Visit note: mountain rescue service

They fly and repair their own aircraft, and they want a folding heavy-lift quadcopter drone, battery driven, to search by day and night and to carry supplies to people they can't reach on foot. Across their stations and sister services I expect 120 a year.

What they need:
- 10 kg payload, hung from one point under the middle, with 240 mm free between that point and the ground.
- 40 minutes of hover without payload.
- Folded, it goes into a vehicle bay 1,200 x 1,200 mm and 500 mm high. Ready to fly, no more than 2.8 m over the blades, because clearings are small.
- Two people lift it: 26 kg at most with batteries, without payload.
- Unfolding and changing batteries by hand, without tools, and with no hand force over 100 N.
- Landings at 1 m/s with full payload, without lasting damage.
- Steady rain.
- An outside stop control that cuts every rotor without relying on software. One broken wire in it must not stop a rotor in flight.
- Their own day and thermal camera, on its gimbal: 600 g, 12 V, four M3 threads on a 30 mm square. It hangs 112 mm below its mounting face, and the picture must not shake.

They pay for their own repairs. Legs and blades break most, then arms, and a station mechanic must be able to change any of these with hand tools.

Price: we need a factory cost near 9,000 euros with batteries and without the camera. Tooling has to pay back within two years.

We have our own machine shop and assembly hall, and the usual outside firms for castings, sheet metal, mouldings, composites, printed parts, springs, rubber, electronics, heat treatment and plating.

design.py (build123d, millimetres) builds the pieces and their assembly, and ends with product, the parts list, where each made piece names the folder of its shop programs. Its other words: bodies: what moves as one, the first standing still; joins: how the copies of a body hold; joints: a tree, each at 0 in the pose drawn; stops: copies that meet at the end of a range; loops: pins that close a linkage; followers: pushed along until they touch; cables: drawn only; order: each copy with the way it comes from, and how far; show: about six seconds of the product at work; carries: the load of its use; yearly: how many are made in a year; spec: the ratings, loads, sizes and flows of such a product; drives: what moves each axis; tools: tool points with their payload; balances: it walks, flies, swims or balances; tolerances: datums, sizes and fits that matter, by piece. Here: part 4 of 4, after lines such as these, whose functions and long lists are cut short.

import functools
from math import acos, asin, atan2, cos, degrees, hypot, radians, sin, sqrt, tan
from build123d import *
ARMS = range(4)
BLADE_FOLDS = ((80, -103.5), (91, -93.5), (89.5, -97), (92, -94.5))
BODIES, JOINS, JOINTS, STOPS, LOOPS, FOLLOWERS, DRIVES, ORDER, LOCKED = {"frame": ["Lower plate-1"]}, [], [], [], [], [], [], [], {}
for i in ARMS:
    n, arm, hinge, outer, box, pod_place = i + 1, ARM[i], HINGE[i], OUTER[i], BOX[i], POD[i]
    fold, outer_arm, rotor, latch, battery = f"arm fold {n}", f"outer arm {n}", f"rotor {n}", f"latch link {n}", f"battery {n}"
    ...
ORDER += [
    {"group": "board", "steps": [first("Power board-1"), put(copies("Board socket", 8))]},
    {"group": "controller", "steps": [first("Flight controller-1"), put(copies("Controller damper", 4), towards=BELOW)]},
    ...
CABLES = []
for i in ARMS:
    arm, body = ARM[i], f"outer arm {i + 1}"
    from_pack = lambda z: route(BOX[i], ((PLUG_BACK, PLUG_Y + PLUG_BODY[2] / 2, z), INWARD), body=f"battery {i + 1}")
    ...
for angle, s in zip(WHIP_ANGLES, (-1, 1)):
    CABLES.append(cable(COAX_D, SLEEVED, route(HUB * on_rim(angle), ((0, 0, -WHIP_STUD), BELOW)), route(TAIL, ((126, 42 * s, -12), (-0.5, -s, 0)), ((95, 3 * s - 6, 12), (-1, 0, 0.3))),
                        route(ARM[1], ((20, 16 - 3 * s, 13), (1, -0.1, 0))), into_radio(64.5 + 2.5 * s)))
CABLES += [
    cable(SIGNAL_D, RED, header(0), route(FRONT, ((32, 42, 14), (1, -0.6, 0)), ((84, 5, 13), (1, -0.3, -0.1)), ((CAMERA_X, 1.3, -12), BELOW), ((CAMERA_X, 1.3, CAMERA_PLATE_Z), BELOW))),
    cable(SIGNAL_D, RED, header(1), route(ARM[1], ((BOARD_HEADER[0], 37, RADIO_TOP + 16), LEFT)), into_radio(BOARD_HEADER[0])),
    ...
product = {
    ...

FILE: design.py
    # Main rail: four packs in parallel, 44.4 V (50.4 V full), each by two 12 AWG leads and an XT90 plug to the power board. A pack's own switch closes only on
    #   a dead rail or within 1 V of it, and its data lead tells the flight controller its state, so that a flat, tripped or unplugged pack forbids take-off.
    # Motor rails: one an arm, 27 A in a loaded hover and 72 A at peak, through an 80 A fuse and two shunts on the board, an XT90 plug and two 12 AWG leads to the
    #   pod's speed controller, which drives its motor by three 14 AWG leads. Two 100 V FETs on the board switch each rail's return. No brakes or encoders.
    # Throttle: one lead an arm from the flight controller to the speed controller's isolated input.
    # Stop switch: two normally closed 12 V loops, each with its own feed, lead and plug, hold the FETs on. Pressing opens both, and all four motor rails go dead
    #   without software; so they do if both leads are off. One broken or shorted loop stops no motor in flight. The flight controller reads both loops by its
    #   board lead: it disarms when both open, won't arm while either is open or until it has seen both open once, and needs a new arming command after a stop.
    # 12 V 2 A for the camera gimbal (1 A) and 12 V 2 A for the radio (0.8 A), each from a fused converter of its own; a video lead runs from the gimbal to the radio.
    # 5 V 2 A from either of two more converters, joined by diodes: flight controller (0.8 A), with the four current signals and the stop loops; it feeds the satellite receiver (0.3 A)
    #   by a lead beside their data lead.
    # Coaxial leads: two post antennas to the receiver, two post antennas and both whips to the radio. The service port's lead ends at the flight controller.
    "cables": CABLES,
    "order": ORDER,
    "show": [{"move": LOCKED, "seconds": 2},
             {"move": {f"blade {i + 1}{'ab'[k]}": -BLADE_FOLDS[i][k] for i in ARMS for k in (0, 1)}, "seconds": 1},
             {"move": {**{f"rotor {i + 1}": 1800 for i in ARMS}, "camera pan": 60, "camera tilt": 60}, "seconds": 3, "steady": True}],
    "spec": {"grams": 23600, "volts": 44.4, "watts": 2700, "run_hours": 0.67, "use": "outdoor", "rpm": 3000},
}
